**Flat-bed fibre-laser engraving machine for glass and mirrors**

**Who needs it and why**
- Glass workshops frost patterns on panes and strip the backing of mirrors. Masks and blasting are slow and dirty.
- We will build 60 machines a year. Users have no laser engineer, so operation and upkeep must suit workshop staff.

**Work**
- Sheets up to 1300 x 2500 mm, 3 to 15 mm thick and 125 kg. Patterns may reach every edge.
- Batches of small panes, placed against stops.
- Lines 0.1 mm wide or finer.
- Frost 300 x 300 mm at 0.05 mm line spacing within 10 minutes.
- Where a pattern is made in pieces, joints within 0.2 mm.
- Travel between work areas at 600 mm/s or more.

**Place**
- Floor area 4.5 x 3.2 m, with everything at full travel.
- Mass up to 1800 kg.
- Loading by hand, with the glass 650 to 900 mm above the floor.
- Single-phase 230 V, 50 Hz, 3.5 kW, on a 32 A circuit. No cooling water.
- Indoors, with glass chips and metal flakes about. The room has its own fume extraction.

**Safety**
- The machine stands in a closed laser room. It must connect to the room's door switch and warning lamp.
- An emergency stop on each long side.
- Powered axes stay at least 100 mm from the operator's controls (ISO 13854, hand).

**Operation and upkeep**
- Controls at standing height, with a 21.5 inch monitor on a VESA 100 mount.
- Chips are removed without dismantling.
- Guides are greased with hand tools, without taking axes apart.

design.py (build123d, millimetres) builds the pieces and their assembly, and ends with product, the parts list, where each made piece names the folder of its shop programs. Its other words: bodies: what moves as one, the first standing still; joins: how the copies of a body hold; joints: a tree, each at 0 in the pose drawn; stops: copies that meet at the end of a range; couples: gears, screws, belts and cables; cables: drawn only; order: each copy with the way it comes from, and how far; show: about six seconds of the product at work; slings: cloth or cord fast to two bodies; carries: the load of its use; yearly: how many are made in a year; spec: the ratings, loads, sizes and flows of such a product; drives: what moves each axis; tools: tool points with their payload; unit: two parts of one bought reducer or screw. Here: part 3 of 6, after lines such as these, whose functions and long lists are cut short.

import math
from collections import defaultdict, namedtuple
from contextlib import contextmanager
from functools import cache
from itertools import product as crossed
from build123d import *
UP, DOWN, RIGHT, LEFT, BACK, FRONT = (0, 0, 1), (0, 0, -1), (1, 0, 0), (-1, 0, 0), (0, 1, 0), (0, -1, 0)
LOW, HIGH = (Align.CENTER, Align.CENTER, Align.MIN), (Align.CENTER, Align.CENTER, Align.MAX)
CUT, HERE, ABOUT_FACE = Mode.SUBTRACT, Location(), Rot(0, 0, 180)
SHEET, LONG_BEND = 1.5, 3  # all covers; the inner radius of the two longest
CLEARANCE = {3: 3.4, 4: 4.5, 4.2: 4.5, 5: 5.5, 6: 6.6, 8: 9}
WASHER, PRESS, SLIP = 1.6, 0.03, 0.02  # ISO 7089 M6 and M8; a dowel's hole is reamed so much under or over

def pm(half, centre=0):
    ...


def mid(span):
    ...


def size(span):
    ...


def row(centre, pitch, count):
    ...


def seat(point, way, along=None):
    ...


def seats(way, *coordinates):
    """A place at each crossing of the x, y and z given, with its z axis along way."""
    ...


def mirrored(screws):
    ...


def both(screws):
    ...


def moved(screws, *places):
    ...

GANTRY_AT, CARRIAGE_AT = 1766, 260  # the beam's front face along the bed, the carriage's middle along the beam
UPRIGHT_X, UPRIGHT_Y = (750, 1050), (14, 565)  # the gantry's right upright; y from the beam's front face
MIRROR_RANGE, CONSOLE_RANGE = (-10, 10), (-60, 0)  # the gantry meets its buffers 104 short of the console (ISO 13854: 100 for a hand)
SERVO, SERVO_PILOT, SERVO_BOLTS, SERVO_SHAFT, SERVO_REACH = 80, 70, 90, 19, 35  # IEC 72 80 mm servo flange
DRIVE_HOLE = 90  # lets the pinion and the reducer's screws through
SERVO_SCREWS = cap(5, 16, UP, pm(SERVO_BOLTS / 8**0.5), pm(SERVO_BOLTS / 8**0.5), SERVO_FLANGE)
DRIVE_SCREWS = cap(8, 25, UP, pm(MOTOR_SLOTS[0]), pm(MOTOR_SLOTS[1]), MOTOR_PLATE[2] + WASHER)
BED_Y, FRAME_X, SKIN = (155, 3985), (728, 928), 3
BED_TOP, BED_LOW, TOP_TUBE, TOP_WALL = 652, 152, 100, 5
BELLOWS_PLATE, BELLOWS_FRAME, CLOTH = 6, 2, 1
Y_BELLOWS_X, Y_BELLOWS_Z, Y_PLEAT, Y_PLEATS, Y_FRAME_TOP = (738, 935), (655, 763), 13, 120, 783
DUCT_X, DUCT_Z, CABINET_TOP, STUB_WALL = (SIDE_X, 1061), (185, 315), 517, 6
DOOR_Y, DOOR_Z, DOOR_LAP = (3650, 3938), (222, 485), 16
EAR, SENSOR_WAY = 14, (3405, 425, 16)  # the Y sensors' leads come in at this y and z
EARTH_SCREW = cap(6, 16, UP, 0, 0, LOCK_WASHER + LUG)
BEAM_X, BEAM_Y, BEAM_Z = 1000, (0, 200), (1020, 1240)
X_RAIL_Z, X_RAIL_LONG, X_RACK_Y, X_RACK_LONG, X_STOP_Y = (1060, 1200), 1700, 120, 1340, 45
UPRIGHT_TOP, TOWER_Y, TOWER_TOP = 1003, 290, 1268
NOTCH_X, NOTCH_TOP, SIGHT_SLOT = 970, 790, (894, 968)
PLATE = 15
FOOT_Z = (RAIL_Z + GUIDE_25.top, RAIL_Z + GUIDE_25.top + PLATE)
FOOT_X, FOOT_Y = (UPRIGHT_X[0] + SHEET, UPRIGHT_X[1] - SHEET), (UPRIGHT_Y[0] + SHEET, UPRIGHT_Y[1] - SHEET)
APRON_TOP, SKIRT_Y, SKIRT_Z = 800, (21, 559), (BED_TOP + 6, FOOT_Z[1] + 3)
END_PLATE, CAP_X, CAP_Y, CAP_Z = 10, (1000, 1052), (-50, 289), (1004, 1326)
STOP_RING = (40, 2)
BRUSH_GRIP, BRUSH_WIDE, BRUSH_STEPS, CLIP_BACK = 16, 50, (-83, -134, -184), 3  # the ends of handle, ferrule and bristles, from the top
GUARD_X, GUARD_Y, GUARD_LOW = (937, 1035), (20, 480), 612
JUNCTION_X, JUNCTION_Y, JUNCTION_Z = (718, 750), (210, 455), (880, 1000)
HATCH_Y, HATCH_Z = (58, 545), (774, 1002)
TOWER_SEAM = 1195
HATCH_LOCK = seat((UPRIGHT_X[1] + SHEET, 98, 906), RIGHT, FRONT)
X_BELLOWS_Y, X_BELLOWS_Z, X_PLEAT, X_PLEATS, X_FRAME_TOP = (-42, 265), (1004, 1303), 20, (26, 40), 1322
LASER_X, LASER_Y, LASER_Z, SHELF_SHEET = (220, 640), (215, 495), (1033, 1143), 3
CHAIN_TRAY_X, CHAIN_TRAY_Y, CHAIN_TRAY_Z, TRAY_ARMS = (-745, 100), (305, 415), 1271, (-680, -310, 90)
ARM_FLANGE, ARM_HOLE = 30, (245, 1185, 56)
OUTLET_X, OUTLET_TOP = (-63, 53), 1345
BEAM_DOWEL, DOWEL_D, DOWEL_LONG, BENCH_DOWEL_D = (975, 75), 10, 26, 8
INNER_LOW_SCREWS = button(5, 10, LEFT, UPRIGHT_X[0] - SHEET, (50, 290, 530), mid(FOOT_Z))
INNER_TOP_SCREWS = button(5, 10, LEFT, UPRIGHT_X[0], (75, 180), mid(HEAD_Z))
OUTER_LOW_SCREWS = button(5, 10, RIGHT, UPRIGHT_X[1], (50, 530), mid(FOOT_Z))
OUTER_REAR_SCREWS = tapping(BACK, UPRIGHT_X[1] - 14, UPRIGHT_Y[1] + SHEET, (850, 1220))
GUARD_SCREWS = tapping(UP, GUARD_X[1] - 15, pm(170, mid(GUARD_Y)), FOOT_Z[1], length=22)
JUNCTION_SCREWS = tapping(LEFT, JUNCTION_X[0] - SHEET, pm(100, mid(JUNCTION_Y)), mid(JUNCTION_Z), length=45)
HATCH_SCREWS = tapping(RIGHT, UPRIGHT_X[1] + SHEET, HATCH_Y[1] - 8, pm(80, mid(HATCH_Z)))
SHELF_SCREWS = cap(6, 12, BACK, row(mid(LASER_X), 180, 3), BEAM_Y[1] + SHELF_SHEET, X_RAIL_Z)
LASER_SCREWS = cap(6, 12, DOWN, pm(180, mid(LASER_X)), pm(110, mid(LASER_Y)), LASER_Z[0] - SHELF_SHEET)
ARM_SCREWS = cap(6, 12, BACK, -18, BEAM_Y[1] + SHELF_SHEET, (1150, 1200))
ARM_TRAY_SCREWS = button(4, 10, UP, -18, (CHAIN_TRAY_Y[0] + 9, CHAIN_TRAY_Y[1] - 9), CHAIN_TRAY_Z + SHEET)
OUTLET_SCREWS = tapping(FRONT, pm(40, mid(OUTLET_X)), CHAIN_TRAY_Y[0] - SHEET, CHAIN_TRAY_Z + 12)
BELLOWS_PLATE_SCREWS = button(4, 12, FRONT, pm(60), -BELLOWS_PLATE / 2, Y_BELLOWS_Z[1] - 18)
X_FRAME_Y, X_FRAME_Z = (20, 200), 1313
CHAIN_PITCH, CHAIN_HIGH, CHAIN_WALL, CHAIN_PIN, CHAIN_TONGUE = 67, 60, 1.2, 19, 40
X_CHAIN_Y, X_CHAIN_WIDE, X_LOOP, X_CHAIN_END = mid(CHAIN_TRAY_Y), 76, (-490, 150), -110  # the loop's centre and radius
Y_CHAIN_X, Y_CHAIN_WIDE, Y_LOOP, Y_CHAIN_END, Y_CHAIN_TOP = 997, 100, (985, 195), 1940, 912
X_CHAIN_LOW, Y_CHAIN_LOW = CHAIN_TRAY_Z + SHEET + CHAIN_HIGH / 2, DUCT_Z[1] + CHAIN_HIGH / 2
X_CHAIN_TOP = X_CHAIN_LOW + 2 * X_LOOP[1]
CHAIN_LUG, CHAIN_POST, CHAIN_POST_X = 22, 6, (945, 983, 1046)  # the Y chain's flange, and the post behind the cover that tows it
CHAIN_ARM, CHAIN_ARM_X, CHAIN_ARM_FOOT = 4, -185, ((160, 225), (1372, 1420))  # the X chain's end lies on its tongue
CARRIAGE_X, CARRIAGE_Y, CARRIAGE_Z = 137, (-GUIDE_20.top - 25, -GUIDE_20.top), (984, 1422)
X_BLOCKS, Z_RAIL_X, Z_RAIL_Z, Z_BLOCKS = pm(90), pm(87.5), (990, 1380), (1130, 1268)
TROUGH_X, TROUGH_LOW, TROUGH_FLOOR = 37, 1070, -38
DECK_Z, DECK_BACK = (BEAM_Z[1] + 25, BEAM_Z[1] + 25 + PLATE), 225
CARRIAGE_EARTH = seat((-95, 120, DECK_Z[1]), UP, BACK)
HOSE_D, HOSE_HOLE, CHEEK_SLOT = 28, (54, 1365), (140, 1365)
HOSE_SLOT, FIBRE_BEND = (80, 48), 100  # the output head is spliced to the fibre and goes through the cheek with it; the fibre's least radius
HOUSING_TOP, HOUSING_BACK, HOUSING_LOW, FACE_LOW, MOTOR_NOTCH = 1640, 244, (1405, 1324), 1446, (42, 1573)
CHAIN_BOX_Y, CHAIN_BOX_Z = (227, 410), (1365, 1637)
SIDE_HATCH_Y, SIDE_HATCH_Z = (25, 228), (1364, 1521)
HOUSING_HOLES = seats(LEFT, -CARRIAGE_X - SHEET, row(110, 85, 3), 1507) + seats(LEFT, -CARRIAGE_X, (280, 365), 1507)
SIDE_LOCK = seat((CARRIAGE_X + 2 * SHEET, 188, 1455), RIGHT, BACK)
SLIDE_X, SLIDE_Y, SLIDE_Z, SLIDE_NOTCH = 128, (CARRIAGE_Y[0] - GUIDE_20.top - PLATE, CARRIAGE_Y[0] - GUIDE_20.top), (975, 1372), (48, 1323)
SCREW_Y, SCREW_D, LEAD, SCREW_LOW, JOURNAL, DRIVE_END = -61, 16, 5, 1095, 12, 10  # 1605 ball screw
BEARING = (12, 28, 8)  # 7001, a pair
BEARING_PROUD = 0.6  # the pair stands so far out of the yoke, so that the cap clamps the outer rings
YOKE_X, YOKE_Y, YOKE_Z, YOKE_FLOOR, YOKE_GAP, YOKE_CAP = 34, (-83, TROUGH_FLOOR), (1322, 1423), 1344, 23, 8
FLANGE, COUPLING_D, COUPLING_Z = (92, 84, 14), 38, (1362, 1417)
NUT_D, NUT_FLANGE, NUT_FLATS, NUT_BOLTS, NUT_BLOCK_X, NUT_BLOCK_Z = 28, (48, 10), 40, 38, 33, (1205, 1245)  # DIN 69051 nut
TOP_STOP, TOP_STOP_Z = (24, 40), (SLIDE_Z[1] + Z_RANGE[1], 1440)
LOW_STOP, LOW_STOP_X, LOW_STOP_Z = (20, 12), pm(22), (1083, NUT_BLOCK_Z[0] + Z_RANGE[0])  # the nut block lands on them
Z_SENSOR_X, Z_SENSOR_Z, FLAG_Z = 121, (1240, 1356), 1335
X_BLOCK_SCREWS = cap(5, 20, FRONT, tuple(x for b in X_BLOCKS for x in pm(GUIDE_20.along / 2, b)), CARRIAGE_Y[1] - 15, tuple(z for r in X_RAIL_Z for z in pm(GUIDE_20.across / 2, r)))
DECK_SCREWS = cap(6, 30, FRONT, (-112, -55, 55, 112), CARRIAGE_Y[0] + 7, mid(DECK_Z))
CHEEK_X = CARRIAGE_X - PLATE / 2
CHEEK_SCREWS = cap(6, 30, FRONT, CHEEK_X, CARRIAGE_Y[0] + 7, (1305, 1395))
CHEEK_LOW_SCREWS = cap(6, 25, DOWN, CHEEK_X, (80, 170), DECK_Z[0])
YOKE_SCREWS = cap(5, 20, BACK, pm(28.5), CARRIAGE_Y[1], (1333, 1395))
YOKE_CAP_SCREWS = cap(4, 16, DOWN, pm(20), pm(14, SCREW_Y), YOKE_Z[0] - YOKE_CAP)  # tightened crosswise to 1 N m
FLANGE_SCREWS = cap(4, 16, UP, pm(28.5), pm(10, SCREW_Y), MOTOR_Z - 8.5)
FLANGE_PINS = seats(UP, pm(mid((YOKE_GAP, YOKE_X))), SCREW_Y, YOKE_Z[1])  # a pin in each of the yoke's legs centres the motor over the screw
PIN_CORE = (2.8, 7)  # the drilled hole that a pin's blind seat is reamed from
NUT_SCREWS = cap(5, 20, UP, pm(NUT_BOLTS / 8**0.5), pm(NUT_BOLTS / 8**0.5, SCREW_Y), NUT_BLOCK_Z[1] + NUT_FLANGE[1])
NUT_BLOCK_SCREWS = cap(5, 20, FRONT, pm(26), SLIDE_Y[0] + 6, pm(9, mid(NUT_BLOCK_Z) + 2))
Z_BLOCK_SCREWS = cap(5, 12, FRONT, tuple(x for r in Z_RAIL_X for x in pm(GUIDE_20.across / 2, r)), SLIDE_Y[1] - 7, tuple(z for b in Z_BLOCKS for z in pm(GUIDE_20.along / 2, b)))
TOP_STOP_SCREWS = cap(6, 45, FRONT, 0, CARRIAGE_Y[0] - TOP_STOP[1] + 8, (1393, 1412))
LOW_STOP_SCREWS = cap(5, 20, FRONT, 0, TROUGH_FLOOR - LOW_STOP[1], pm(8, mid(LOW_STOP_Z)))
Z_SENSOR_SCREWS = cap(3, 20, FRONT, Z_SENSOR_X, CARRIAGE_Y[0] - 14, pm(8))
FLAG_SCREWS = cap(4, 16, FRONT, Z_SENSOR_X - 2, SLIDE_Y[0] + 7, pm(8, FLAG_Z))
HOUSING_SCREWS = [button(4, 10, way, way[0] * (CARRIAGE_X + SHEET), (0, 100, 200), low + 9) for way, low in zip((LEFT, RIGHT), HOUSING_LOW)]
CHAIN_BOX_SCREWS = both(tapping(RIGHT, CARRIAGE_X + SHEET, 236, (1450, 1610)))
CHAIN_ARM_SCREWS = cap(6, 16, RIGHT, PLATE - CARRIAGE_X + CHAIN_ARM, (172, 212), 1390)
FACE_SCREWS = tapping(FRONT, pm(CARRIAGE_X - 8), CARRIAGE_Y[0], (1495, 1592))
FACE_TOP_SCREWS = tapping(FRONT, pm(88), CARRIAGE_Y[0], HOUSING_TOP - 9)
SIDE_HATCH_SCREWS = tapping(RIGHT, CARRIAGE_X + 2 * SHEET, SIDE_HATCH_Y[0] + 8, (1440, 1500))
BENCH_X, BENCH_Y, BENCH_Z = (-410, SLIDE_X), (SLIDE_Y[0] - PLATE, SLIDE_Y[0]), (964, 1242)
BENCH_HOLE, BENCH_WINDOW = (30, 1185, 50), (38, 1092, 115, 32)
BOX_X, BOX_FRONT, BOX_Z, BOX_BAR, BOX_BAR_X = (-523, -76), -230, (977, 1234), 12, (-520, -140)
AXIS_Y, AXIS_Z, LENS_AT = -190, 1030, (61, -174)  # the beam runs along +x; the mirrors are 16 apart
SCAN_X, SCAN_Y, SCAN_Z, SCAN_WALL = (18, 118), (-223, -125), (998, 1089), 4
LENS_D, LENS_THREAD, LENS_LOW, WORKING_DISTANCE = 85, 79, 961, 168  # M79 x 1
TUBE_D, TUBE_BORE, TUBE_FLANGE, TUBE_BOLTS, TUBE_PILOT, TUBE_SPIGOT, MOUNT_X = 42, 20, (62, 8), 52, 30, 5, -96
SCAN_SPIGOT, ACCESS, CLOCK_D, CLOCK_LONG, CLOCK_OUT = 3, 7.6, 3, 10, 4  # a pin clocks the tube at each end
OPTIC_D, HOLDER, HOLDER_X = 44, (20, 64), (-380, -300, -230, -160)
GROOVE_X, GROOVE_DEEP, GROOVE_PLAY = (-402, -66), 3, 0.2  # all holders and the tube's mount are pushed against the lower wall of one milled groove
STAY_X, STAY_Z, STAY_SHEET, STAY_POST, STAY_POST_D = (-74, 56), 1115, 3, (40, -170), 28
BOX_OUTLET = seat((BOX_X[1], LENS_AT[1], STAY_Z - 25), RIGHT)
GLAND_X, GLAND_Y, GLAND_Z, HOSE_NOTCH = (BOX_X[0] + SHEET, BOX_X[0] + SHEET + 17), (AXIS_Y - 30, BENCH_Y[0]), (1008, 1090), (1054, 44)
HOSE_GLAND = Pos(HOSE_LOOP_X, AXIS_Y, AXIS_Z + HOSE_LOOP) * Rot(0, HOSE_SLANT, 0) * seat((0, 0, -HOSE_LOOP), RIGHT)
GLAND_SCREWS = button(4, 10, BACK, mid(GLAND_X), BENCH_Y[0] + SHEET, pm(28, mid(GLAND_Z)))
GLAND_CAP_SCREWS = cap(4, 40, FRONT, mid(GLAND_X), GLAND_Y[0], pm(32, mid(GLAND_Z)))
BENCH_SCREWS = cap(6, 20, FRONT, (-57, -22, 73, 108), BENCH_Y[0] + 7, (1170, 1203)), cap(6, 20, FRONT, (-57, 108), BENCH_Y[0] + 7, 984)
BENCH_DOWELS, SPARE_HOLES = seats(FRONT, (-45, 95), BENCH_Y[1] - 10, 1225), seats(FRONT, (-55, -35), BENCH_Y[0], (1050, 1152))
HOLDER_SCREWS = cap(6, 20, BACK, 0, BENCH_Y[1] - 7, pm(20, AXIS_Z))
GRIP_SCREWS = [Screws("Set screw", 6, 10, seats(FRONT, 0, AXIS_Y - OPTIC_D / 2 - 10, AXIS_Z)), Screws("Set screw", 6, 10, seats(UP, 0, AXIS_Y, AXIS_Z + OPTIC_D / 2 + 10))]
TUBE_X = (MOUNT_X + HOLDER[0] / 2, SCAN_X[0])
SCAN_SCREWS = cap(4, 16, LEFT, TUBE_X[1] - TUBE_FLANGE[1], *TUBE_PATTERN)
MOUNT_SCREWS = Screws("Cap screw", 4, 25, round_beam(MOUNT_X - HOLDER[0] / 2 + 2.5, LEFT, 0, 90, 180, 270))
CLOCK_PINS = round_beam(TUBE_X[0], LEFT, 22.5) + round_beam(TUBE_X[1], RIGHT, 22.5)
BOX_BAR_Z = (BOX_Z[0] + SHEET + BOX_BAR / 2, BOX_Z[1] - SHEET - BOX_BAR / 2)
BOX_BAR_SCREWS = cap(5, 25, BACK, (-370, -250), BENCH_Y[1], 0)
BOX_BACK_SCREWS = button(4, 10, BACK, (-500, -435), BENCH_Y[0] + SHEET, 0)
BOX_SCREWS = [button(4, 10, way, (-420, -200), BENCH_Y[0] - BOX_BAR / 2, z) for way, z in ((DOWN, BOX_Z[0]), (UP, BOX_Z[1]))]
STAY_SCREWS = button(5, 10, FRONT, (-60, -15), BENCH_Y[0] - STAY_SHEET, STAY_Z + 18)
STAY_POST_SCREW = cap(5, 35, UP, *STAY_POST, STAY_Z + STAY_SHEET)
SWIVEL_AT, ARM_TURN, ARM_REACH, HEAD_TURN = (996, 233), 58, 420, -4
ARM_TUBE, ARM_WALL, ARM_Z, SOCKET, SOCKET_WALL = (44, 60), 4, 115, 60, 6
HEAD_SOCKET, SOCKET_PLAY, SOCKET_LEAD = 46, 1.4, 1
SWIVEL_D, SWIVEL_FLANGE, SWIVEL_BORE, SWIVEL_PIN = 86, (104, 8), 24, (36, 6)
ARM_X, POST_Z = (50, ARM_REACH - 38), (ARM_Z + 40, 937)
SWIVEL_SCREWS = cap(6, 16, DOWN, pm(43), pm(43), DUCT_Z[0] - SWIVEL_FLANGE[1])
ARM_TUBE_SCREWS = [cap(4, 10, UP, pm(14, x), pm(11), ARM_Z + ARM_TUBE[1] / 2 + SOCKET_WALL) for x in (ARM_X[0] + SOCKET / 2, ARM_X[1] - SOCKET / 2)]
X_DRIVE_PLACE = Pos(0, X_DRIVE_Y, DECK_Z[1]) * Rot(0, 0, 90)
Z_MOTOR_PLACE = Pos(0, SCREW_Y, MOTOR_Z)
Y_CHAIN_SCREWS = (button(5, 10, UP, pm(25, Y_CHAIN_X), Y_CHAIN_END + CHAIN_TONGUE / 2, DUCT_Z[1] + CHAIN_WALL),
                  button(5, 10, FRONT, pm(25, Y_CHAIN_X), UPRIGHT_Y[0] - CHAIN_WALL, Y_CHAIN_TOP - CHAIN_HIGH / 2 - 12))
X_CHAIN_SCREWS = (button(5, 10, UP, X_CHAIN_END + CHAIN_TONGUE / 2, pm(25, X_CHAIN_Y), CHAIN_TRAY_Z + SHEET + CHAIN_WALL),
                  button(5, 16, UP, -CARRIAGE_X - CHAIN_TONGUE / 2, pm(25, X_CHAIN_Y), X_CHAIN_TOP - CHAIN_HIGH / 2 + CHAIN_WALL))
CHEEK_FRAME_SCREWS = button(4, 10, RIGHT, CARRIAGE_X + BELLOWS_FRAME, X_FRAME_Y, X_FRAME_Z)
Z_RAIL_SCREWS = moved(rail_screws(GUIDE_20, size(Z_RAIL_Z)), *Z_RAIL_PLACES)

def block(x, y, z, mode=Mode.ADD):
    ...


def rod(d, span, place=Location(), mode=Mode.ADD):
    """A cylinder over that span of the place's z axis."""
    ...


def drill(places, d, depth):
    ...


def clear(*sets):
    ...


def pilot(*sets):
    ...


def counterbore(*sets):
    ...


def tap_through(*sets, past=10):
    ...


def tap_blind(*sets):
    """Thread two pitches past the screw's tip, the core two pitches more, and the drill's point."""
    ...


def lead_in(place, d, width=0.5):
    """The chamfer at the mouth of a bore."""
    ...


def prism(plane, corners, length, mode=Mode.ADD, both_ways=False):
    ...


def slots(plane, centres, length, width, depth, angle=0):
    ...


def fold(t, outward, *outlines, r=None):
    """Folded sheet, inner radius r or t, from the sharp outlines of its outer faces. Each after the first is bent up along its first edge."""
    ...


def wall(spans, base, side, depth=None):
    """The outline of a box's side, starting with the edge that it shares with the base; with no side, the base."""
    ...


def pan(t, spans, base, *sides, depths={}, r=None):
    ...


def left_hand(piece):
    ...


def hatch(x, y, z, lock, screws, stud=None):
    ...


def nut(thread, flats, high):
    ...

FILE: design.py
def upright_cover():
    (x0, x1), (y0, y1), low, roof = (UPRIGHT_X[0], UPRIGHT_X[1] - SHEET), UPRIGHT_Y, FOOT_Z[0], TOWER_TOP - SHEET
    inner = [(y0 + 6, low), (y0 + 6, NOTCH_TOP), (y0, NOTCH_TOP), (y0, UPRIGHT_TOP), (y0 + 6, UPRIGHT_TOP), (y0 + 6, BEAM_Z[0] - 1), (TOWER_Y, BEAM_Z[0] - 1), (TOWER_Y, roof),
             (y1, roof), (y1, NOTCH_TOP), (y1 - 6, NOTCH_TOP), (y1 - 6, low)]
    end = lambda y, top, x1: [(x, y, z) for x, z in ((x0, NOTCH_TOP), (x0, top), (x1, top), (x1, low), (NOTCH_X, low), (NOTCH_X, NOTCH_TOP))]
    fold(SHEET, LEFT, [(x0, y, z) for y, z in inner], end(y0, UPRIGHT_TOP, x1), end(y1, roof, x1 - SHEET))
    slots(Plane.XZ.offset(-y0), [SIGHT_SLOT], 34, 12, 2)
    clear(INNER_LOW_SCREWS, INNER_TOP_SCREWS)
    pilot(OUTER_REAR_SCREWS, JUNCTION_SCREWS)
    drill(seats(LEFT, x0, mid(JUNCTION_Y), mid(JUNCTION_Z)), 30, SHEET)


def make_right_upright_cover():
    with BuildPart() as part:
        upright_cover()
        block(pm(Y_CHAIN_WIDE / 2 - 3, Y_CHAIN_X), pm(2, UPRIGHT_Y[0]), pm(CHAIN_HIGH / 2 - 3, Y_CHAIN_TOP), CUT)
        clear(Y_CHAIN_SCREWS[1])
    return part.part


def make_left_upright_cover():
    with BuildPart() as part:
        upright_cover()
    return left_hand(part.part)


def make_right_outer_panel():
    x, y0, y1, low = UPRIGHT_X[1], UPRIGHT_Y[0], UPRIGHT_Y[1] + SHEET, FOOT_Z[0]
    face = [(y0, low), (y0, UPRIGHT_TOP), (TOWER_Y, UPRIGHT_TOP), (TOWER_Y, TOWER_TOP), (y1, TOWER_TOP), (y1, low)]
    with BuildPart() as part:
        fold(SHEET, RIGHT, [(x, y, z) for y, z in face], wall((UPRIGHT_X, (TOWER_Y, y1), (low, TOWER_TOP)), RIGHT, UP), wall((UPRIGHT_X, (y0, y1), (low, TOWER_TOP)), RIGHT, BACK, 24))
        block(pm(2, x), pm(size(HATCH_Y) / 2 - DOOR_LAP, mid(HATCH_Y)), pm(size(HATCH_Z) / 2 - DOOR_LAP, mid(HATCH_Z)), CUT)
        block(pm(2, x), (TOWER_Y + 12, y1 - 12), pm(1, TOWER_SEAM), CUT)
        clear(OUTER_LOW_SCREWS, OUTER_REAR_SCREWS)
        pilot(HATCH_SCREWS)
    return part.part


def make_left_outer_panel():
    return left_hand(make_right_outer_panel())


def make_upright_hatch():
    return hatch(UPRIGHT_X[1], HATCH_Y, HATCH_Z, HATCH_LOCK, HATCH_SCREWS)


def make_skirt():
    with BuildPart() as part:
        block((UPRIGHT_X[0] - SHEET, UPRIGHT_X[0]), SKIRT_Y, SKIRT_Z)
        fillet(part.edges().filter_by(Axis.X), 3)
        clear(INNER_LOW_SCREWS)
    return part.part


def make_right_pinion_guard():
    spans, x, low, top = (GUARD_X, GUARD_Y, (GUARD_LOW, FOOT_Z[0])), GUARD_X[0], BED_TOP - 10, FOOT_Z[0] - 6
    wing = [(x, GUARD_Y[1], low), (x, GUARD_Y[1], top), (x, SKIRT_Y[1], top), (x, SKIRT_Y[1], low)]  # closes the track as far as the rear bellows
    with BuildPart() as part:
        fold(SHEET, RIGHT, wall(spans, RIGHT, None), wall(spans, RIGHT, UP, 26), *[wall(spans, RIGHT, side) for side in (DOWN, FRONT, BACK)], wing)
        pilot(GUARD_SCREWS)
    return part.part


def make_left_pinion_guard():
    return left_hand(make_right_pinion_guard())


def make_junction_box():
    with BuildPart() as part:
        block(JUNCTION_X, JUNCTION_Y, JUNCTION_Z)
        fillet(part.edges().filter_by(Axis.X), 4)
        block((JUNCTION_X[0] + 3, JUNCTION_X[1]), pm(size(JUNCTION_Y) / 2 - 32, mid(JUNCTION_Y)), pm(size(JUNCTION_Z) / 2 - 4, mid(JUNCTION_Z)), CUT)
        clear(JUNCTION_SCREWS)
    return part.part


def make_junction_hood():
    with BuildPart() as part:
        pan(SHEET, ((JUNCTION_X[0] - SHEET, JUNCTION_X[1] - 1), JUNCTION_Y, pm(size(JUNCTION_Z) / 2 + 2 * SHEET, mid(JUNCTION_Z))), LEFT, UP, DOWN)
        clear(JUNCTION_SCREWS)
    return part.part


def make_stop_button():
    with BuildPart() as part:
        rod(29.5, (STOP_RING[1], 22))
        rod(22, (-13, STOP_RING[1]))
    return part.part


def make_stop_button_ring():
    return ring(22, *STOP_RING)


def make_key_switch():
    with BuildPart() as part:
        rod(29.5, (0, 12))
        rod(22, (-13, 20))
        block(pm(1), pm(5), (12, 20), CUT)
    return part.part


def make_stop_button_head():
    with BuildPart() as part:
        rod(40, (22, 38))
        fillet(part.edges().sort_by(Axis.Z)[-1], 7)
    return part.part


def make_stop_button_contacts():
    with BuildPart() as part:
        rod(29, (-14, -SHEET))
        block(pm(15), pm(20), (-36, -14))
        rod(22, (-14, 0), mode=CUT)
    return part.part


def make_lit_button():
    with BuildPart() as part:
        block(pm(12), pm(9), (0, 4))
        block(pm(10), pm(7), (4, 6))
        rod(16, (-24, 0))
    return part.part


def make_lit_button_nut():
    return nut(16, 19, 4)


def make_brush_clip():
    """Its back is z = 0 and its top y = 0."""
    half, jaw = BRUSH_GRIP / 2 - 0.02, 5
    with BuildPart() as part:
        block(pm(34), (-45, -25), (0, CLIP_BACK))
        block(pm(half + jaw), (-62, 0), (0, CLIP_BACK))
        with BuildSketch(Plane.YZ.offset(half), Plane.YZ.offset(-half - jaw)):
            with BuildLine():
                Polyline((-62, 12), (-62, 0), (0, 0), (0, 10), (-11, 20), (-11, 40))
                ThreePointArc((-11, 40), (-42, 33), (-62, 12))
            make_face()
        extrude(amount=jaw)
        drill(seats(UP, pm(26), -35, CLIP_BACK), CLEARANCE[4], CLIP_BACK)
    return part.part


def make_brush_handle():
    half = [(BRUSH_GRIP / 2, -2), (BRUSH_GRIP / 2, -66), (BRUSH_WIDE / 2 - 1, -76), (BRUSH_WIDE / 2 - 1, BRUSH_STEPS[0])]
    with BuildPart() as part:
        prism(Plane.XY.offset(CLIP_BACK), [(-x, y) for x, y in half] + half[::-1], 10)
    return part.part


def brush_part(span, wide, thick):
    with BuildPart() as part:
        with BuildSketch(Plane.XZ.offset(-span[0])):
            with Locations((0, CLIP_BACK + 5)):
                RectangleRounded(wide, thick, 3)
        extrude(amount=span[0] - span[1])
    return part.part


def make_brush_ferrule():
    return brush_part(BRUSH_STEPS[:2], BRUSH_WIDE, 14)


def make_brush_bristles():
    return brush_part(BRUSH_STEPS[1:], BRUSH_WIDE - 2, 12)


def make_laser_shelf():
    spans = (pm(size(LASER_X) / 2 + 10, mid(LASER_X)), (BEAM_Y[1], LASER_Y[1] + 5), (LASER_Z[0] - SHELF_SHEET, X_RAIL_Z[1] + 15))
    with BuildPart() as part:
        pan(SHELF_SHEET, spans, DOWN, FRONT, LEFT, RIGHT, depths={LEFT: 25, RIGHT: 25})
        clear(SHELF_SCREWS, LASER_SCREWS)
    return part.part


def make_laser_source():
    with BuildPart() as part:
        block(LASER_X, LASER_Y, LASER_Z)
        slots(Plane.XY.offset(LASER_Z[1]), [(x, mid(LASER_Y)) for x in row(mid(LASER_X), 24, 15)], size(LASER_Y) - 40, 10, 12, 90)
        drill(seats(BACK, row(mid(LASER_X), 120, 3), LASER_Y[1], mid(LASER_Z)), 88, 6)
        tap_through(LASER_SCREWS, past=2)
    return part.part


def make_tray_arm():
    y, low, high, top = BEAM_Y[1], ARM_HOLE[1] - 60, BEAM_Z[1] - 5, CHAIN_TRAY_Z
    outline = [(y, low), (y, high), (TOWER_Y, high), (CHAIN_TRAY_Y[0] - 5, top), (CHAIN_TRAY_Y[1] + 5, top), (CHAIN_TRAY_Y[1] + 5, high), (TOWER_Y, low)]
    flange = lambda a, b: [(0, *a), (0, *b), (-ARM_FLANGE, *b), (-ARM_FLANGE, *a)]
    with BuildPart() as part:
        fold(SHELF_SHEET, RIGHT, [(0, *p) for p in outline], flange(*outline[:2]), flange(*outline[3:5]))
        drill(seats(RIGHT, 0, *ARM_HOLE[:2]), ARM_HOLE[2], SHELF_SHEET)
        clear(ARM_SCREWS, ARM_TRAY_SCREWS)
    return part.part


def make_chain_tray():
    with BuildPart() as part:
        pan(SHEET, (CHAIN_TRAY_X, CHAIN_TRAY_Y, (CHAIN_TRAY_Z, CHAIN_TRAY_Z + 22)), DOWN, FRONT, BACK)
        block(pm(45, mid(OUTLET_X)), pm(X_CHAIN_WIDE / 2, X_CHAIN_Y), pm(2, CHAIN_TRAY_Z), CUT)
        clear(moved(ARM_TRAY_SCREWS, *[Pos(x, 0) for x in TRAY_ARMS]))
        clear(X_CHAIN_SCREWS[0])
        pilot(OUTLET_SCREWS)
    return part.part


def make_cable_outlet():
    spans = (OUTLET_X, (CHAIN_TRAY_Y[0] - SHEET, CHAIN_TRAY_Y[1] + SHEET), (CHAIN_TRAY_Z + 4, OUTLET_TOP))
    with BuildPart() as part:
        pan(SHEET, spans, UP, FRONT, BACK, RIGHT, depths={RIGHT: OUTLET_TOP - CHAIN_TRAY_Z - 24})
        clear(OUTLET_SCREWS)
    return part.part


# ================================================================ Bellows and cable chains
def pleats(section, plane, length, count, depth):
    """Cloth from one end frame to the other along the plane's normal. section(inset) is the line of a fold."""
    run = length - 2 * BELLOWS_FRAME
    folds = []
    for k in range(2 * count + 1):
        inset, at = depth * (k % 2) or 1, plane.offset(BELLOWS_FRAME + run * k / (2 * count))
        folds.append(Wire.make_polygon([at.from_local_coords(p) for p in section(inset) + section(inset + CLOTH)[::-1]]))
    add(Solid.make_loft(folds, ruled=True))


def track_bellows(length):
    """From the bed's end at y = 0 to the upright at y = -length."""
    half, (low, top) = size(Y_BELLOWS_X) / 2, Y_BELLOWS_Z
    section = lambda inset, top=top: [(inset - half, low), (inset - half, top - inset), (half - inset, top - inset), (half - inset, low)]
    with BuildPart() as part:
        pleats(section, Plane.XZ, length, Y_PLEATS, Y_PLEAT)
        prism(Plane.XZ, section(0) + [(x, min(z, top - 26)) for x, z in section(Y_PLEAT + CLOTH)[::-1]], BELLOWS_FRAME)
        prism(Plane.XZ.offset(length - BELLOWS_FRAME), section(0, Y_FRAME_TOP) + section(Y_PLEAT + CLOTH)[::-1], BELLOWS_FRAME)
        clear(moved(BELLOWS_PLATE_SCREWS, ABOUT_FACE))
        drill(seats(FRONT, pm(60), -length, 773), CLEARANCE[4], BELLOWS_FRAME)
    return part.part


def make_pleated_bellows_y_front():
    return track_bellows(GANTRY_AT + FOOT_Y[0] - BED_Y[0] - BELLOWS_PLATE)


def make_pleated_bellows_y_rear():
    return track_bellows(BED_Y[1] - BELLOWS_PLATE - GANTRY_AT - FOOT_Y[1])


def beam_bellows(length, count):
    """From x = 0 along +x, over the beam's front and top."""
    (front, back), (low, top) = X_BELLOWS_Y, X_BELLOWS_Z
    section = lambda inset: [(front + inset, low), (front + inset, top - 1.6 * inset - 1), (front + 1.6 * inset + 1, top - inset), (back, top - inset)]
    frame = [(CAP_Y[0] + 2, low), (CAP_Y[0] + 2, X_FRAME_TOP), (back + 15, X_FRAME_TOP), (back + 15, top - X_PLEAT), (front + X_PLEAT, top - X_PLEAT), (front + X_PLEAT, low)]
    with BuildPart() as part:
        pleats(section, Plane.YZ, length, count, X_PLEAT)
        for x in (0, length - BELLOWS_FRAME):
            prism(Plane.YZ.offset(x), frame, BELLOWS_FRAME)
            drill(seats(LEFT, x, X_FRAME_Y, X_FRAME_Z), CLEARANCE[4], BELLOWS_FRAME)
    return part.part


def make_pleated_bellows_x_left():
    return beam_bellows(BEAM_X + CARRIAGE_AT - CARRIAGE_X, X_PLEATS[0])


def make_pleated_bellows_x_right():
    return beam_bellows(BEAM_X - CARRIAGE_AT - CARRIAGE_X, X_PLEATS[1])


def chain_line(start, loop, low, end):
    """From the moving end, over the loop, to the fixed end: the chain's two ends with its pivots between."""
    centre, radius, knee = Vector(loop[0], low + loop[1]), loop[1], Vector(start[0] - 30, start[1])
    reach = knee - centre
    touch = centre + Vector(radius, 0).rotate(Axis.Z, math.degrees(math.atan2(reach.Y, reach.X) + math.acos(radius / reach.length)))
    bottom = Vector(loop[0], low)
    line = Wire([Edge.make_line(knee, touch), Edge.make_three_point_arc(touch, centre - Vector(radius, 0), bottom), Edge.make_line(bottom, (end - 30, low))])
    count = round(line.length / CHAIN_PITCH)
    return [Vector(start), *[line.position_at(k / count) for k in range(count + 1)], Vector(end, low)]


X_CHAIN = chain_line((CARRIAGE_AT - CARRIAGE_X, X_CHAIN_TOP), X_LOOP, X_CHAIN_LOW, X_CHAIN_END)
Y_CHAIN = chain_line((GANTRY_AT + UPRIGHT_Y[0], Y_CHAIN_TOP), Y_LOOP, Y_CHAIN_LOW, Y_CHAIN_END)


def beside(line, distance):
    """The line moved sideways; positive is toward the loop's inside."""
    ways = [(b - a).normalized() for a, b in zip(line, line[1:])]
    return [p + (u + v).rotate(Axis.Z, 90) * (distance / (1 + u.dot(v))) for p, u, v in zip(line, ways[:1] + ways, ways + ways[-1:])]


def chain_holes(line, flange):
    start, end, half = line[0], line[-1], CHAIN_HIGH / 2
    moving = seats(RIGHT, start.X, start.Y - half - 12, pm(25)) if flange else seats(FRONT, start.X - CHAIN_TONGUE / 2, start.Y - half, pm(25))
    drill(moving + seats(FRONT, end.X + CHAIN_TONGUE / 2, end.Y - half, pm(25)), CLEARANCE[5], CHAIN_WALL)


def chain(line, width, flange):
    """A closed chain with snap-on lids, drawn as one piece, simplified. It lies in the XY plane; its moving end is screwed by a flange or through its floor, its fixed end by a tongue."""
    half, t, start, end = CHAIN_HIGH / 2, CHAIN_WALL, line[0], line[-1]
    band = lambda h: [(p.X, p.Y) for p in beside(line, h) + beside(line, -h)[::-1]]
    with BuildPart() as part:
        prism(Plane.XY, band(half), width / 2, both_ways=True)
        prism(Plane.XY, band(half - t), width / 2 - t, CUT, both_ways=True)
        if flange:
            block((start.X - t, start.X), (start.Y - half - CHAIN_LUG, start.Y - half + t), pm(width / 2))
        else:
            drill(seats(BACK, start.X - CHAIN_TONGUE / 2, start.Y + half, pm(25)), 11, t)
        block((end.X, end.X + CHAIN_TONGUE), (end.Y - half, end.Y - half + t), pm(width / 2))
        chain_holes(line, flange)
        with Locations(*[p for side in (1, -1) for p in beside(line, side * half)[1:-1]]):  # the gaps between the links' lids
            Cylinder(2.5, width - 12, mode=CUT)
        add(chain_pins(line, width, flange), mode=CUT)
    return part.part


def chain_pins(line, width, flange):
    """The chain's pivot caps drawn as one piece, from end bracket to end bracket."""
    half, inner, t, start, end = CHAIN_HIGH / 2, width / 2 - CHAIN_WALL, CHAIN_WALL / 2, line[0], line[-1]
    with BuildPart() as part:
        for side in (1, -1):
            strip = pm(t / 2, side * (inner - t / 2))
            prism(Plane.XY.offset(strip[0]), [(p.X, p.Y) for p in beside(line, 3) + beside(line, -3)[::-1]], t)
            for p in (start, end):
                block((p.X - 6, p.X), (p.Y - half, p.Y), strip)
            with Locations(*[(p.X, p.Y, side * (inner + t / 2)) for p in line[1:-1]]):
                Cylinder(CHAIN_PIN / 2, 3 * t)
        if flange:
            block((start.X - t, start.X), (start.Y - half - CHAIN_LUG + 3, start.Y - half + t), pm(inner))
        else:
            block((start.X - 26, start.X), (start.Y - half, start.Y - half + t), pm(inner))
        block((end.X - 6, end.X + CHAIN_TONGUE - 3), (end.Y - half, end.Y - half + t), pm(inner))
        chain_holes(line, flange)
    return part.part


def make_energy_chain_x():
    return chain(X_CHAIN, X_CHAIN_WIDE, flange=False)


def make_energy_chain_y():
    return chain(Y_CHAIN, Y_CHAIN_WIDE, flange=True)


def make_energy_chain_x_pivots():
    return chain_pins(X_CHAIN, X_CHAIN_WIDE, flange=False)


def make_energy_chain_y_pivots():
    return chain_pins(Y_CHAIN, Y_CHAIN_WIDE, flange=True)


# ================================================================ Carriage and focus slide
def make_carriage_plate():
    with BuildPart() as part:
        block(pm(CARRIAGE_X), CARRIAGE_Y, CARRIAGE_Z)
        with BuildSketch(Plane.XZ.offset(-TROUGH_FLOOR)):
            with Locations((0, CARRIAGE_Z[1])):
                RectangleRounded(2 * TROUGH_X, 2 * (CARRIAGE_Z[1] - TROUGH_LOW), 12)
        extrude(amount=TROUGH_FLOOR - CARRIAGE_Y[0], mode=CUT)
        counterbore(X_BLOCK_SCREWS, DECK_SCREWS, both(CHEEK_SCREWS))
        clear(YOKE_SCREWS)
        tap_through(Z_RAIL_SCREWS, moved(TOP_STOP_SCREWS, *[Pos(x, 0) for x in Z_RAIL_X]), moved(LOW_STOP_SCREWS, *[Pos(x, 0) for x in LOW_STOP_X]), past=20)
        tap_blind(moved(Z_SENSOR_SCREWS, *[Pos(0, 0, z) for z in Z_SENSOR_Z]))
    return part.part

def make_deck():
    with BuildPart() as part:
        block(pm(CARRIAGE_X), (CARRIAGE_Y[1], DECK_BACK), DECK_Z)
        drill([X_DRIVE_PLACE], DRIVE_HOLE, PLATE)
        clear(both(CHEEK_LOW_SCREWS))
        tap_through(moved(DRIVE_SCREWS, X_DRIVE_PLACE), moved(EARTH_SCREW, CARRIAGE_EARTH))
        tap_blind(DECK_SCREWS)
    return part.part


def make_cheek():
    with BuildPart() as part:
        block(pm(PLATE / 2, CHEEK_X), (CARRIAGE_Y[1], DECK_BACK), (DECK_Z[1], CARRIAGE_Z[1]))
        slots(Plane.YZ.offset(CHEEK_X), [(HOSE_HOLE[0], HOSE_HOLE[1] - 8)], *HOSE_SLOT, PLATE, 90)
        slots(Plane.YZ.offset(CHEEK_X), [CHEEK_SLOT], 60, 20, PLATE, 90)
        tap_through(mirrored(HOUSING_SCREWS[0]), HOUSING_SCREWS[1], CHEEK_FRAME_SCREWS, mirrored(CHAIN_ARM_SCREWS))
        tap_blind(CHEEK_SCREWS, CHEEK_LOW_SCREWS)
    return part.part


def make_chain_arm():
    """Tows the X chain from the left cheek."""
    x, top, (y0, y1), (foot_y, foot_z) = PLATE - CARRIAGE_X + CHAIN_ARM, X_CHAIN_TOP - CHAIN_HIGH / 2, pm(X_CHAIN_WIDE / 2, X_CHAIN_Y), CHAIN_ARM_FOOT
    outline = [(foot_y[0], foot_z[0]), (foot_y[1] + 30, foot_z[0]), (y1, top - 60), (y1, top), (y0, top), (y0, top - 20), (foot_y[1], foot_z[1]), (foot_y[0], foot_z[1])]
    with BuildPart() as part:
        fold(CHAIN_ARM, RIGHT, [(x, *p) for p in outline], [(x, y1, top), (x, y0, top), (CHAIN_ARM_X, y0, top), (CHAIN_ARM_X, y1, top)])
        clear(CHAIN_ARM_SCREWS, X_CHAIN_SCREWS[1])
    return part.part


def make_screw_yoke():
    with BuildPart() as part:
        block(pm(YOKE_X), YOKE_Y, (YOKE_Z[0] + BEARING_PROUD, YOKE_Z[1]))
        with BuildSketch(Plane.XZ.offset(-YOKE_Y[1])):
            with Locations((0, YOKE_Z[1])):
                RectangleRounded(2 * YOKE_GAP, 2 * (YOKE_Z[1] - YOKE_FLOOR), 8.5)
        extrude(amount=size(YOKE_Y), mode=CUT)
        mouth = seat((0, SCREW_Y, YOKE_Z[0] + BEARING_PROUD), DOWN)
        drill([mouth], BEARING[1], 2 * BEARING[2] - BEARING_PROUD)
        drill([mouth], 23, 30)
        lead_in(mouth, BEARING[1])
        tap_blind(YOKE_SCREWS, YOKE_CAP_SCREWS, FLANGE_SCREWS)
        drill(FLANGE_PINS, CLOCK_D + SLIP, CLOCK_OUT + 1)
        drill(FLANGE_PINS, *PIN_CORE)
        with Locations(*[at * Pos(0, 0, -PIN_CORE[1]) for at in FLANGE_PINS]):
            Cone(0, PIN_CORE[0] / 2, PIN_CORE[0] / 2 / math.tan(math.radians(59)), align=HIGH, mode=CUT)
    return part.part


def make_bearing_cap():
    with BuildPart() as part:
        block(pm(YOKE_X), (YOKE_Y[0], YOKE_Y[1] - 1), (YOKE_Z[0] - YOKE_CAP, YOKE_Z[0]))
        drill(seats(UP, 0, SCREW_Y, YOKE_Z[0]), 23, YOKE_CAP)
        clear(YOKE_CAP_SCREWS)
    return part.part


def make_motor_flange():
    with BuildPart() as part:
        with BuildSketch(Plane.XY.offset(YOKE_Z[1])):
            with Locations((0, SCREW_Y)):
                RectangleRounded(FLANGE[0], FLANGE[1], 5)
                Circle(21, mode=CUT)
        extrude(amount=FLANGE[2])
        drill([Z_MOTOR_PLACE], SERVO_PILOT, 4)
        lead_in(Z_MOTOR_PLACE, SERVO_PILOT)
        counterbore(FLANGE_SCREWS)
        drill([at * Pos(0, 0, FLANGE[2]) for at in FLANGE_PINS], CLOCK_D - PRESS, FLANGE[2])
        tap_through(moved(SERVO_SCREWS, Z_MOTOR_PLACE))
    return part.part


def make_ball_screw():
    with BuildPart() as part:
        rod(SCREW_D, (SCREW_LOW, YOKE_Z[0]))
        rod(JOURNAL, (YOKE_Z[0], YOKE_Z[0] + 34))
        rod(DRIVE_END, (YOKE_Z[0], COUPLING_Z[0] + 18))
        ends = part.edges().filter_by(GeomType.CIRCLE).sort_by(Axis.Z)
        chamfer([ends[0], ends[-1]], 0.5)
    return part.part


def make_ball_nut():
    top = NUT_BLOCK_Z[1] + NUT_FLANGE[1]
    with BuildPart() as part:
        rod(NUT_FLANGE[0], (NUT_BLOCK_Z[1], top))
        block(pm(NUT_FLANGE[0]), pm(NUT_FLATS / 2), (NUT_BLOCK_Z[1], top), Mode.INTERSECT)
        rod(NUT_D - 0.02, NUT_BLOCK_Z)
        rod(SCREW_D + 0.1, (NUT_BLOCK_Z[0], top), mode=CUT)
        drill(moved(NUT_SCREWS, Pos(0, -SCREW_Y)).seats, CLEARANCE[5], NUT_FLANGE[1])
    return part.part


def make_nut_block():
    with BuildPart() as part:
        block(pm(NUT_BLOCK_X), (SLIDE_Y[1], TROUGH_FLOOR - 2), NUT_BLOCK_Z)
        mouth = seat((0, SCREW_Y, NUT_BLOCK_Z[1]), UP)
        drill([mouth], NUT_D, size(NUT_BLOCK_Z))
        lead_in(mouth, NUT_D)
        tap_blind(NUT_SCREWS, NUT_BLOCK_SCREWS)
    return part.part


def ring(bore, outside, high):
    with BuildPart() as part:
        rod(outside, (0, high))
        rod(bore, (0, high), mode=CUT)
    return part.part


def make_bearing_inner_ring():
    return ring(BEARING[0], 17.1, BEARING[2])


def make_bearing_outer_ring():
    return ring(17.2, BEARING[1], BEARING[2])


def make_bearing_nut():
    with BuildPart() as part:
        rod(17, (0, 7))
        with BuildSketch(Plane.XY.offset(7)):
            RegularPolygon(8.5, 6, major_radius=False)
        extrude(amount=8)
        rod(JOURNAL, (0, 15), mode=CUT)
    return part.part


def jaws(span, start, count, mode=Mode.ADD):
    """Wedges of 45 degrees round z."""
    with BuildSketch(Plane.XY.offset(span[0])) as wedges:
        with PolarLocations(0, count, start):
            Polygon((0, 0), (COUPLING_D, 0), (COUPLING_D, COUPLING_D), align=None)
        Circle(COUPLING_D / 2, mode=Mode.INTERSECT)
        Circle(8, mode=CUT)
    extrude(wedges.sketch, amount=size(span), mode=mode)


def coupling_hub(bore):
    with BuildPart() as part:
        rod(COUPLING_D, (0, 21))
        jaws((21, 33), 0, 2)
        rod(bore, (0, 20), mode=CUT)
        block((-COUPLING_D, 0), pm(0.6), (0, 14), CUT)
    return part.part


def make_screw_hub():
    return coupling_hub(DRIVE_END)


def make_motor_hub():
    return coupling_hub(SERVO_SHAFT)


def make_spider():
    with BuildPart() as part:
        rod(16, (21, 34))
        with BuildSketch(Plane.XY.offset(21)):
            Circle(COUPLING_D / 2)
        extrude(amount=13)
        jaws((21, 34), 0, 4, CUT)
    return part.part


def make_top_stop():
    with BuildPart() as part:
        block(pm(TOP_STOP[0] / 2), (CARRIAGE_Y[0] - TOP_STOP[1], CARRIAGE_Y[0]), TOP_STOP_Z)
        counterbore(TOP_STOP_SCREWS)
    return part.part


def make_low_stop():
    with BuildPart() as part:
        block(pm(LOW_STOP[0] / 2), (TROUGH_FLOOR - LOW_STOP[1], TROUGH_FLOOR), LOW_STOP_Z)
        clear(LOW_STOP_SCREWS)
    return part.part


def make_z_sensor():
    with BuildPart() as part:
        block(pm(9, Z_SENSOR_X), (CARRIAGE_Y[0] - 18, CARRIAGE_Y[0]), pm(18))
        counterbore(Z_SENSOR_SCREWS)
    return part.part


def make_sensor_flag():
    with BuildPart() as part:
        block(pm(7.5, Z_SENSOR_X - 2), (SLIDE_Y[1], SLIDE_Y[1] + 10), pm(15, FLAG_Z))
        tap_through(FLAG_SCREWS)
    return part.part


def make_slide_plate():
    with BuildPart() as part:
        block(pm(SLIDE_X), SLIDE_Y, SLIDE_Z)
        with BuildSketch(Plane.XZ.offset(-SLIDE_Y[1])):
            with Locations((0, SLIDE_Z[1])):
                RectangleRounded(2 * SLIDE_NOTCH[0], 2 * (SLIDE_Z[1] - SLIDE_NOTCH[1]), 8.5)
        extrude(amount=PLATE, mode=CUT)
        counterbore(Z_BLOCK_SCREWS, NUT_BLOCK_SCREWS, FLAG_SCREWS)
        tap_through(*BENCH_SCREWS)
        drill(BENCH_DOWELS, BENCH_DOWEL_D - PRESS, 2 * PLATE)
    return part.part


def housing_half(side, low):
    """The halves are butt-welded along the roof."""
    x, lip, front, top = side * (CARRIAGE_X + SHEET), side * (CARRIAGE_X + SHEET - 18), CARRIAGE_Y[0] + SHEET, HOUSING_TOP
    fold(SHEET, UP, [(0, front, top), (x, front, top), (x, HOUSING_BACK, top), (0, HOUSING_BACK, top)],
         [(x, front, top), (x, HOUSING_BACK, top), (x, HOUSING_BACK, low), (x, front, low)],
         [(x, front, top - 38), (x, front, FACE_LOW), (lip, front, FACE_LOW), (lip, front, top - 38)],
         [(side * 68, front, top), (side * 108, front, top), (side * 108, front, top - 18), (side * 68, front, top - 18)])
    clear(*HOUSING_SCREWS, CHAIN_BOX_SCREWS)
    pilot(FACE_SCREWS, FACE_TOP_SCREWS)
    drill(HOUSING_HOLES, 5, SHEET)


def make_left_housing():
    with BuildPart() as part:
        housing_half(-1, HOUSING_LOW[0])
    return part.part


def make_right_housing():
    with BuildPart() as part:
        housing_half(1, HOUSING_LOW[1])
        block(pm(2, CARRIAGE_X + SHEET), pm(size(SIDE_HATCH_Y) / 2 - DOOR_LAP, mid(SIDE_HATCH_Y)), (CARRIAGE_Z[1] + 8, SIDE_HATCH_Z[1] - DOOR_LAP), CUT)
        pilot(SIDE_HATCH_SCREWS)
    return part.part


def make_housing_hatch():
    return hatch(CARRIAGE_X + SHEET, SIDE_HATCH_Y, SIDE_HATCH_Z, SIDE_LOCK, SIDE_HATCH_SCREWS)


def make_housing_face():
    y = (CARRIAGE_Y[0], CARRIAGE_Y[0] + SHEET)
    with BuildPart() as part:
        block(pm(CARRIAGE_X + SHEET), y, (FACE_LOW, HOUSING_TOP))
        block(pm(MOTOR_NOTCH[0]), y, (FACE_LOW, MOTOR_NOTCH[1]), CUT)
        clear(FACE_SCREWS, FACE_TOP_SCREWS)
    return part.part


def make_chain_box():
    tongue, wall_x, back = X_CHAIN_TOP - CHAIN_HIGH / 2 - CHAIN_ARM, pm(2, -CARRIAGE_X), X_CHAIN_Y + X_CHAIN_WIDE / 2 + 1
    with BuildPart() as part:
        pan(SHEET, (pm(CARRIAGE_X), CHAIN_BOX_Y, CHAIN_BOX_Z), BACK, LEFT, RIGHT, UP, DOWN)
        block(wall_x, pm(X_CHAIN_WIDE / 2 - 3, X_CHAIN_Y), (tongue, X_CHAIN_TOP + 22), CUT)
        block(wall_x, (CHAIN_BOX_Y[0], back), (tongue - 0.5, tongue + CHAIN_ARM + 0.5), CUT)  # it slides on over the chain arm's tongue
        drill(HOUSING_HOLES, 5, SHEET)
        pilot(CHAIN_BOX_SCREWS)
    return part.part


# ================================================================ Optics
def make_optical_bench():
    with BuildPart() as part:
        block(BENCH_X, BENCH_Y, BENCH_Z)
        drill(seats(FRONT, BENCH_HOLE[0], BENCH_Y[0], BENCH_HOLE[1]), BENCH_HOLE[2], PLATE)
        slots(Plane.XZ.offset(-BENCH_Y[0]), [BENCH_WINDOW[:2]], *BENCH_WINDOW[2:], PLATE)
        with BuildSketch(Plane.XZ.offset(-BENCH_Y[0])):
            with Locations((mid(GROOVE_X), AXIS_Z + GROOVE_PLAY / 2)):
                RectangleRounded(size(GROOVE_X), HOLDER[1] + GROOVE_PLAY, 9)
        extrude(amount=-GROOVE_DEEP, mode=CUT)
        counterbore(*BENCH_SCREWS, moved(HOLDER_SCREWS, *[Pos(x, 0) for x in (*HOLDER_X, MOUNT_X)]))
        clear(moved(BOX_BAR_SCREWS, *[Pos(0, 0, z) for z in BOX_BAR_Z]))
        tap_through(STAY_SCREWS)
        drill(SPARE_HOLES, 5, PLATE)
        drill([s * Pos(0, 0, 5) for s in BENCH_DOWELS], BENCH_DOWEL_D + SLIP, PLATE)
    return part.part


def holder_blank(bore):
    block(pm(HOLDER[0] / 2), (AXIS_Y - HOLDER[1] / 2, BENCH_Y[0] + GROOVE_DEEP), pm(HOLDER[1] / 2, AXIS_Z))
    drill([along_beam(HOLDER[0] / 2)], bore, HOLDER[0])
    tap_blind(HOLDER_SCREWS)


def make_optics_holder():
    with BuildPart() as part:
        holder_blank(OPTIC_D + 0.1)
        lead_in(along_beam(HOLDER[0] / 2), OPTIC_D + 0.1)
        tap_through(*GRIP_SCREWS, past=2)
    return part.part


def make_tube_mount():
    """Its raised half and the tube's flange close the notch in the optics box."""
    face, (flange, thick), home = HOLDER[0] / 2, TUBE_FLANGE, Pos(-MOUNT_X, 0)
    with BuildPart() as part:
        block((face, face + thick), (AXIS_Y + 14, BENCH_Y[0] + GROOVE_DEEP), pm(HOLDER[1] / 2, AXIS_Z))
        rod(flange + 1, (face, face + thick), along_beam(), CUT)
        holder_blank(TUBE_PILOT)
        counterbore(moved(MOUNT_SCREWS, home))
        drill([home * CLOCK_PINS[0] * Pos(0, 0, HOLDER[0])], CLOCK_D + SLIP, HOLDER[0])
    return part.part


def along_beam(x=0):
    return seat((x, AXIS_Y, AXIS_Z), RIGHT, BACK)


def make_beam_tube():
    """Along z from the mount's face. The scan head's screws and their driver go in through the first flange."""
    length, (flange, thick), home, square = size(TUBE_X), TUBE_FLANGE, along_beam(TUBE_X[0]).inverse(), pm(TUBE_BOLTS / 8**0.5)
    with BuildPart() as part:
        rod(TUBE_D, (0, length))
        rod(flange, (0, thick))
        rod(flange, (length - thick, length))
        rod(TUBE_PILOT - 0.04, (-TUBE_SPIGOT, length + SCAN_SPIGOT))
        ends = part.edges().filter_by(GeomType.CIRCLE).sort_by(Axis.Z)
        chamfer([ends[0], ends[-1]], 0.5)
        rod(TUBE_BORE, (-TUBE_SPIGOT, length + SCAN_SPIGOT), mode=CUT)
        drill(seats(UP, square, square, thick), ACCESS, thick)
        drill(seats(UP, square, square, length), CLEARANCE[4], thick)
        tap_through(moved(MOUNT_SCREWS, home), past=1)
        drill([home * at for at in CLOCK_PINS], CLOCK_D - PRESS, thick)
    return part.part


def make_output_head():
    with BuildPart() as part:
        rod(OPTIC_D, (-20, 100))
        rod(18, (-40, -20))
        rod(12, (90, 100), mode=CUT)
    return part.part


def make_beam_expander():
    with BuildPart() as part:
        rod(OPTIC_D, pm(28))
        rod(22, pm(28), mode=CUT)
    return part.part


def make_red_pointer():
    with BuildPart() as part:
        rod(OPTIC_D, pm(30))
        rod(14, (0, 45), seat((0, 0, 21), BACK))
        rod(22, pm(30), mode=CUT)
    return part.part


def make_scan_head():
    t, (x, y) = SCAN_WALL, LENS_AT
    with BuildPart() as part:
        block(SCAN_X, SCAN_Y, SCAN_Z)
        fillet(part.edges().filter_by(Axis.Z), 4)
        block((SCAN_X[0] + 2 * t, SCAN_X[1] - t), (SCAN_Y[0] + t, SCAN_Y[1] - t), (SCAN_Z[0] + 10, SCAN_Z[1] - t), CUT)
        block((x - 14, SCAN_X[1] - t), pm(14, AXIS_Y), (AXIS_Z + 18, AXIS_Z + 32))  # the galvanometers' seats
        block((x + 44, SCAN_X[1] - t), pm(14, y), (SCAN_Z[0] + 10, AXIS_Z + 18))
        for place in MIRROR_PLACES:
            rod(22, GALVO, place, CUT)
        drill(seats(DOWN, x, y, SCAN_Z[0]), LENS_THREAD, 10)
        drill([seat((SCAN_X[0], AXIS_Y, AXIS_Z), LEFT)], 12, 2 * t)
        rod(TUBE_PILOT, (0, SCAN_SPIGOT + 0.5), along_beam(SCAN_X[0]), CUT)
        rod(CLOCK_D + SLIP, (0, CLOCK_OUT + 1), CLOCK_PINS[1], CUT)
        block((SCAN_X[0] - 26, SCAN_X[0]), pm(20, y), pm(8, SCAN_Z[1] - 14))  # 15-pin plug
        rod(12, (SCAN_Z[1] - 2 * t, SCAN_Z[1]), Pos(*STAY_POST))
        tap_through(SCAN_SCREWS, past=0)
        tap_through(STAY_POST_SCREW, past=2)
    return part.part


GALVO = (14, 51)  # from the mirror's middle
MIRROR_PLACES = [seat((LENS_AT[0], AXIS_Y, AXIS_Z), UP, (1, 1, 0)), seat((*LENS_AT, AXIS_Z), RIGHT, (0, 1, -1))]


def make_galvanometer():
    with BuildPart() as part:
        rod(22, GALVO)
        rod(5.06, (GALVO[0], 20), mode=CUT)
        rod(9.06, (20, 44), mode=CUT)
    return part.part


def make_scan_mirror():
    with BuildPart() as part:
        block(pm(7.5), pm(0.75), pm(7))
        rod(5, (6, 21))
        rod(9, (20.05, 43.95))
    return part.part


def make_scanner_board():
    with BuildPart() as part:
        block((SCAN_X[0] + 12, SCAN_X[1] - 8), (SCAN_Y[1] - SCAN_WALL - 3, SCAN_Y[1] - SCAN_WALL), (SCAN_Z[0] + 14, SCAN_Z[1] - 8))
    return part.part


def make_field_lens():
    with BuildPart() as part:
        rod(LENS_D, (LENS_LOW, SCAN_Z[0]))
        chamfer(part.edges().filter_by(GeomType.CIRCLE), 2)
        rod(LENS_THREAD, (SCAN_Z[0], SCAN_Z[0] + 8))
        rod(68, (LENS_LOW, SCAN_Z[0] + 8), mode=CUT)
    return part.part


def make_lens_glass():
    with BuildPart() as part:
        rod(68, (LENS_LOW + 4, LENS_LOW + 24))
    return part.part


def make_head_stay():
    with BuildPart() as part:
        pan(STAY_SHEET, (STAY_X, (AXIS_Y, BENCH_Y[0]), (STAY_Z, STAY_Z + 28)), DOWN, BACK)
        clear(STAY_SCREWS, STAY_POST_SCREW)
    return part.part


def make_stay_post():
    return ring(CLEARANCE[5], STAY_POST_D, STAY_Z - SCAN_Z[1])


def make_box_bar():
    with BuildPart() as part:
        block(BOX_BAR_X, (BENCH_Y[0] - BOX_BAR, BENCH_Y[0]), pm(BOX_BAR / 2))
        tap_through(BOX_BAR_SCREWS, BOX_BACK_SCREWS, moved(BOX_SCREWS[1], Pos(0, 0, -BOX_BAR_Z[1])))
    return part.part


def make_optics_box():
    notch = TUBE_D / 2 + 2
    with BuildPart() as part:
        pan(SHEET, (BOX_X, (BOX_FRONT, BENCH_Y[0]), BOX_Z), FRONT, LEFT, RIGHT, UP, DOWN)
        slots(Plane.YZ.offset(BOX_X[1]), [(BENCH_Y[0], AXIS_Z)], 2 * (BENCH_Y[0] - AXIS_Y + notch), 2 * notch, 2)
        drill([BOX_OUTLET], SENSOR_WAY[2], 2)
        slots(Plane.YZ.offset(BOX_X[0]), [(BENCH_Y[0], HOSE_NOTCH[0])], 2 * (BENCH_Y[0] - AXIS_Y) + HOSE_NOTCH[1], HOSE_NOTCH[1], 2)  # the box slides on over the hose
        clear(*BOX_SCREWS)
    return part.part


def make_box_back():
    with BuildPart() as part:
        block((BOX_X[0], BENCH_X[0] - 1), (BENCH_Y[0], BENCH_Y[0] + SHEET), BOX_Z)
        clear(moved(BOX_BACK_SCREWS, *[Pos(0, 0, z) for z in BOX_BAR_Z]), GLAND_SCREWS)
    return part.part


def hose_gland_half(y):
    """The two halves are screwed together round the laid hose, and close the notch in the optics box."""
    with BuildPart() as part:
        block(GLAND_X, y, GLAND_Z)
        rod(HOSE_D, pm(HOSE_D), HOSE_GLAND, CUT)
        if y[0] < AXIS_Y:
            clear(GLAND_CAP_SCREWS)
        else:
            tap_blind(GLAND_SCREWS, GLAND_CAP_SCREWS)
    return part.part


def make_hose_gland():
    return hose_gland_half((AXIS_Y, GLAND_Y[1]))


def make_hose_gland_cap():
    return hose_gland_half((GLAND_Y[0], AXIS_Y))


# ================================================================ Console
def socket_room(mouth, length):
    """From the mouth along its normal; the wall toward its y lies on the tube."""
    with BuildSketch(mouth) as room:
        with Locations((0, -SOCKET_PLAY / 2)):
            RectangleRounded(ARM_TUBE[0] + SOCKET_PLAY, ARM_TUBE[1] + SOCKET_PLAY, ARM_WALL)
    extrude(room.sketch, amount=length, mode=CUT)
    with BuildSketch(mouth) as lead:
        with Locations((0, -SOCKET_PLAY / 2)):
            RectangleRounded(*(v + SOCKET_PLAY + 2 * SOCKET_LEAD for v in ARM_TUBE), ARM_WALL + SOCKET_LEAD)
    extrude(lead.sketch, amount=SOCKET_LEAD, taper=45, mode=CUT)


def reverse(plane):
    return Plane(origin=plane.origin, x_dir=-plane.x_dir, z_dir=-plane.z_dir)


def arm_plane(x):
    return Plane(origin=(x, 0, ARM_Z), x_dir=BACK, z_dir=RIGHT)


def post_plane(z):
    return Plane(origin=(ARM_REACH, 0, z), x_dir=BACK, z_dir=UP)


SOCKET_Y, SOCKET_Z, SOCKET_X = pm(ARM_TUBE[0] / 2 + SOCKET_WALL), pm(ARM_TUBE[1] / 2 + SOCKET_WALL, ARM_Z), pm(ARM_TUBE[1] / 2 + SOCKET_WALL, ARM_REACH)
SWIVEL_TOP = DUCT_Z[0] - SWIVEL_FLANGE[1]


def make_swivel_base():
    with BuildPart() as part:
        with BuildSketch(Plane.XY.offset(SWIVEL_TOP)):
            RectangleRounded(SWIVEL_FLANGE[0], SWIVEL_FLANGE[0], 8)
            SlotArc(Edge.make_circle(SWIVEL_PIN[0], start_angle=ARM_TURN + 180 + CONSOLE_RANGE[0], end_angle=ARM_TURN + 180 + CONSOLE_RANGE[1]), SWIVEL_PIN[1] + 0.04, mode=CUT)
        extrude(amount=SWIVEL_FLANGE[1])
        rod(50, (SOCKET_Z[1], SWIVEL_TOP))
        rod(58, (SOCKET_Z[1], SOCKET_Z[1] + 6))
        rod(SWIVEL_BORE, (ARM_Z, DUCT_Z[0]), mode=CUT)
        clear(SWIVEL_SCREWS)
    return part.part


def make_swivel():
    with BuildPart() as part:
        rod(SWIVEL_D, (SOCKET_Z[0], SWIVEL_TOP))
        block((0, ARM_X[0] + SOCKET), SOCKET_Y, SOCKET_Z)
        rod(SWIVEL_D + 2, (SOCKET_Z[1] + 8, SOCKET_Z[1] + 11), mode=CUT)
        rod(SWIVEL_D - 4, (SOCKET_Z[1] + 8, SOCKET_Z[1] + 11))
        rod(SWIVEL_PIN[1], (SWIVEL_TOP, SWIVEL_TOP + 5), Pos(-SWIVEL_PIN[0], 0))
        rod(50.06, (SOCKET_Z[0] + 8, SWIVEL_TOP), mode=CUT)
        rod(58.06, (SOCKET_Z[1], SOCKET_Z[1] + 6), mode=CUT)
        block((0, ARM_X[0]), pm(16), pm(24, ARM_Z), CUT)
        socket_room(reverse(arm_plane(ARM_X[0] + SOCKET)), SOCKET)
        clear(ARM_TUBE_SCREWS[0])
    return part.part
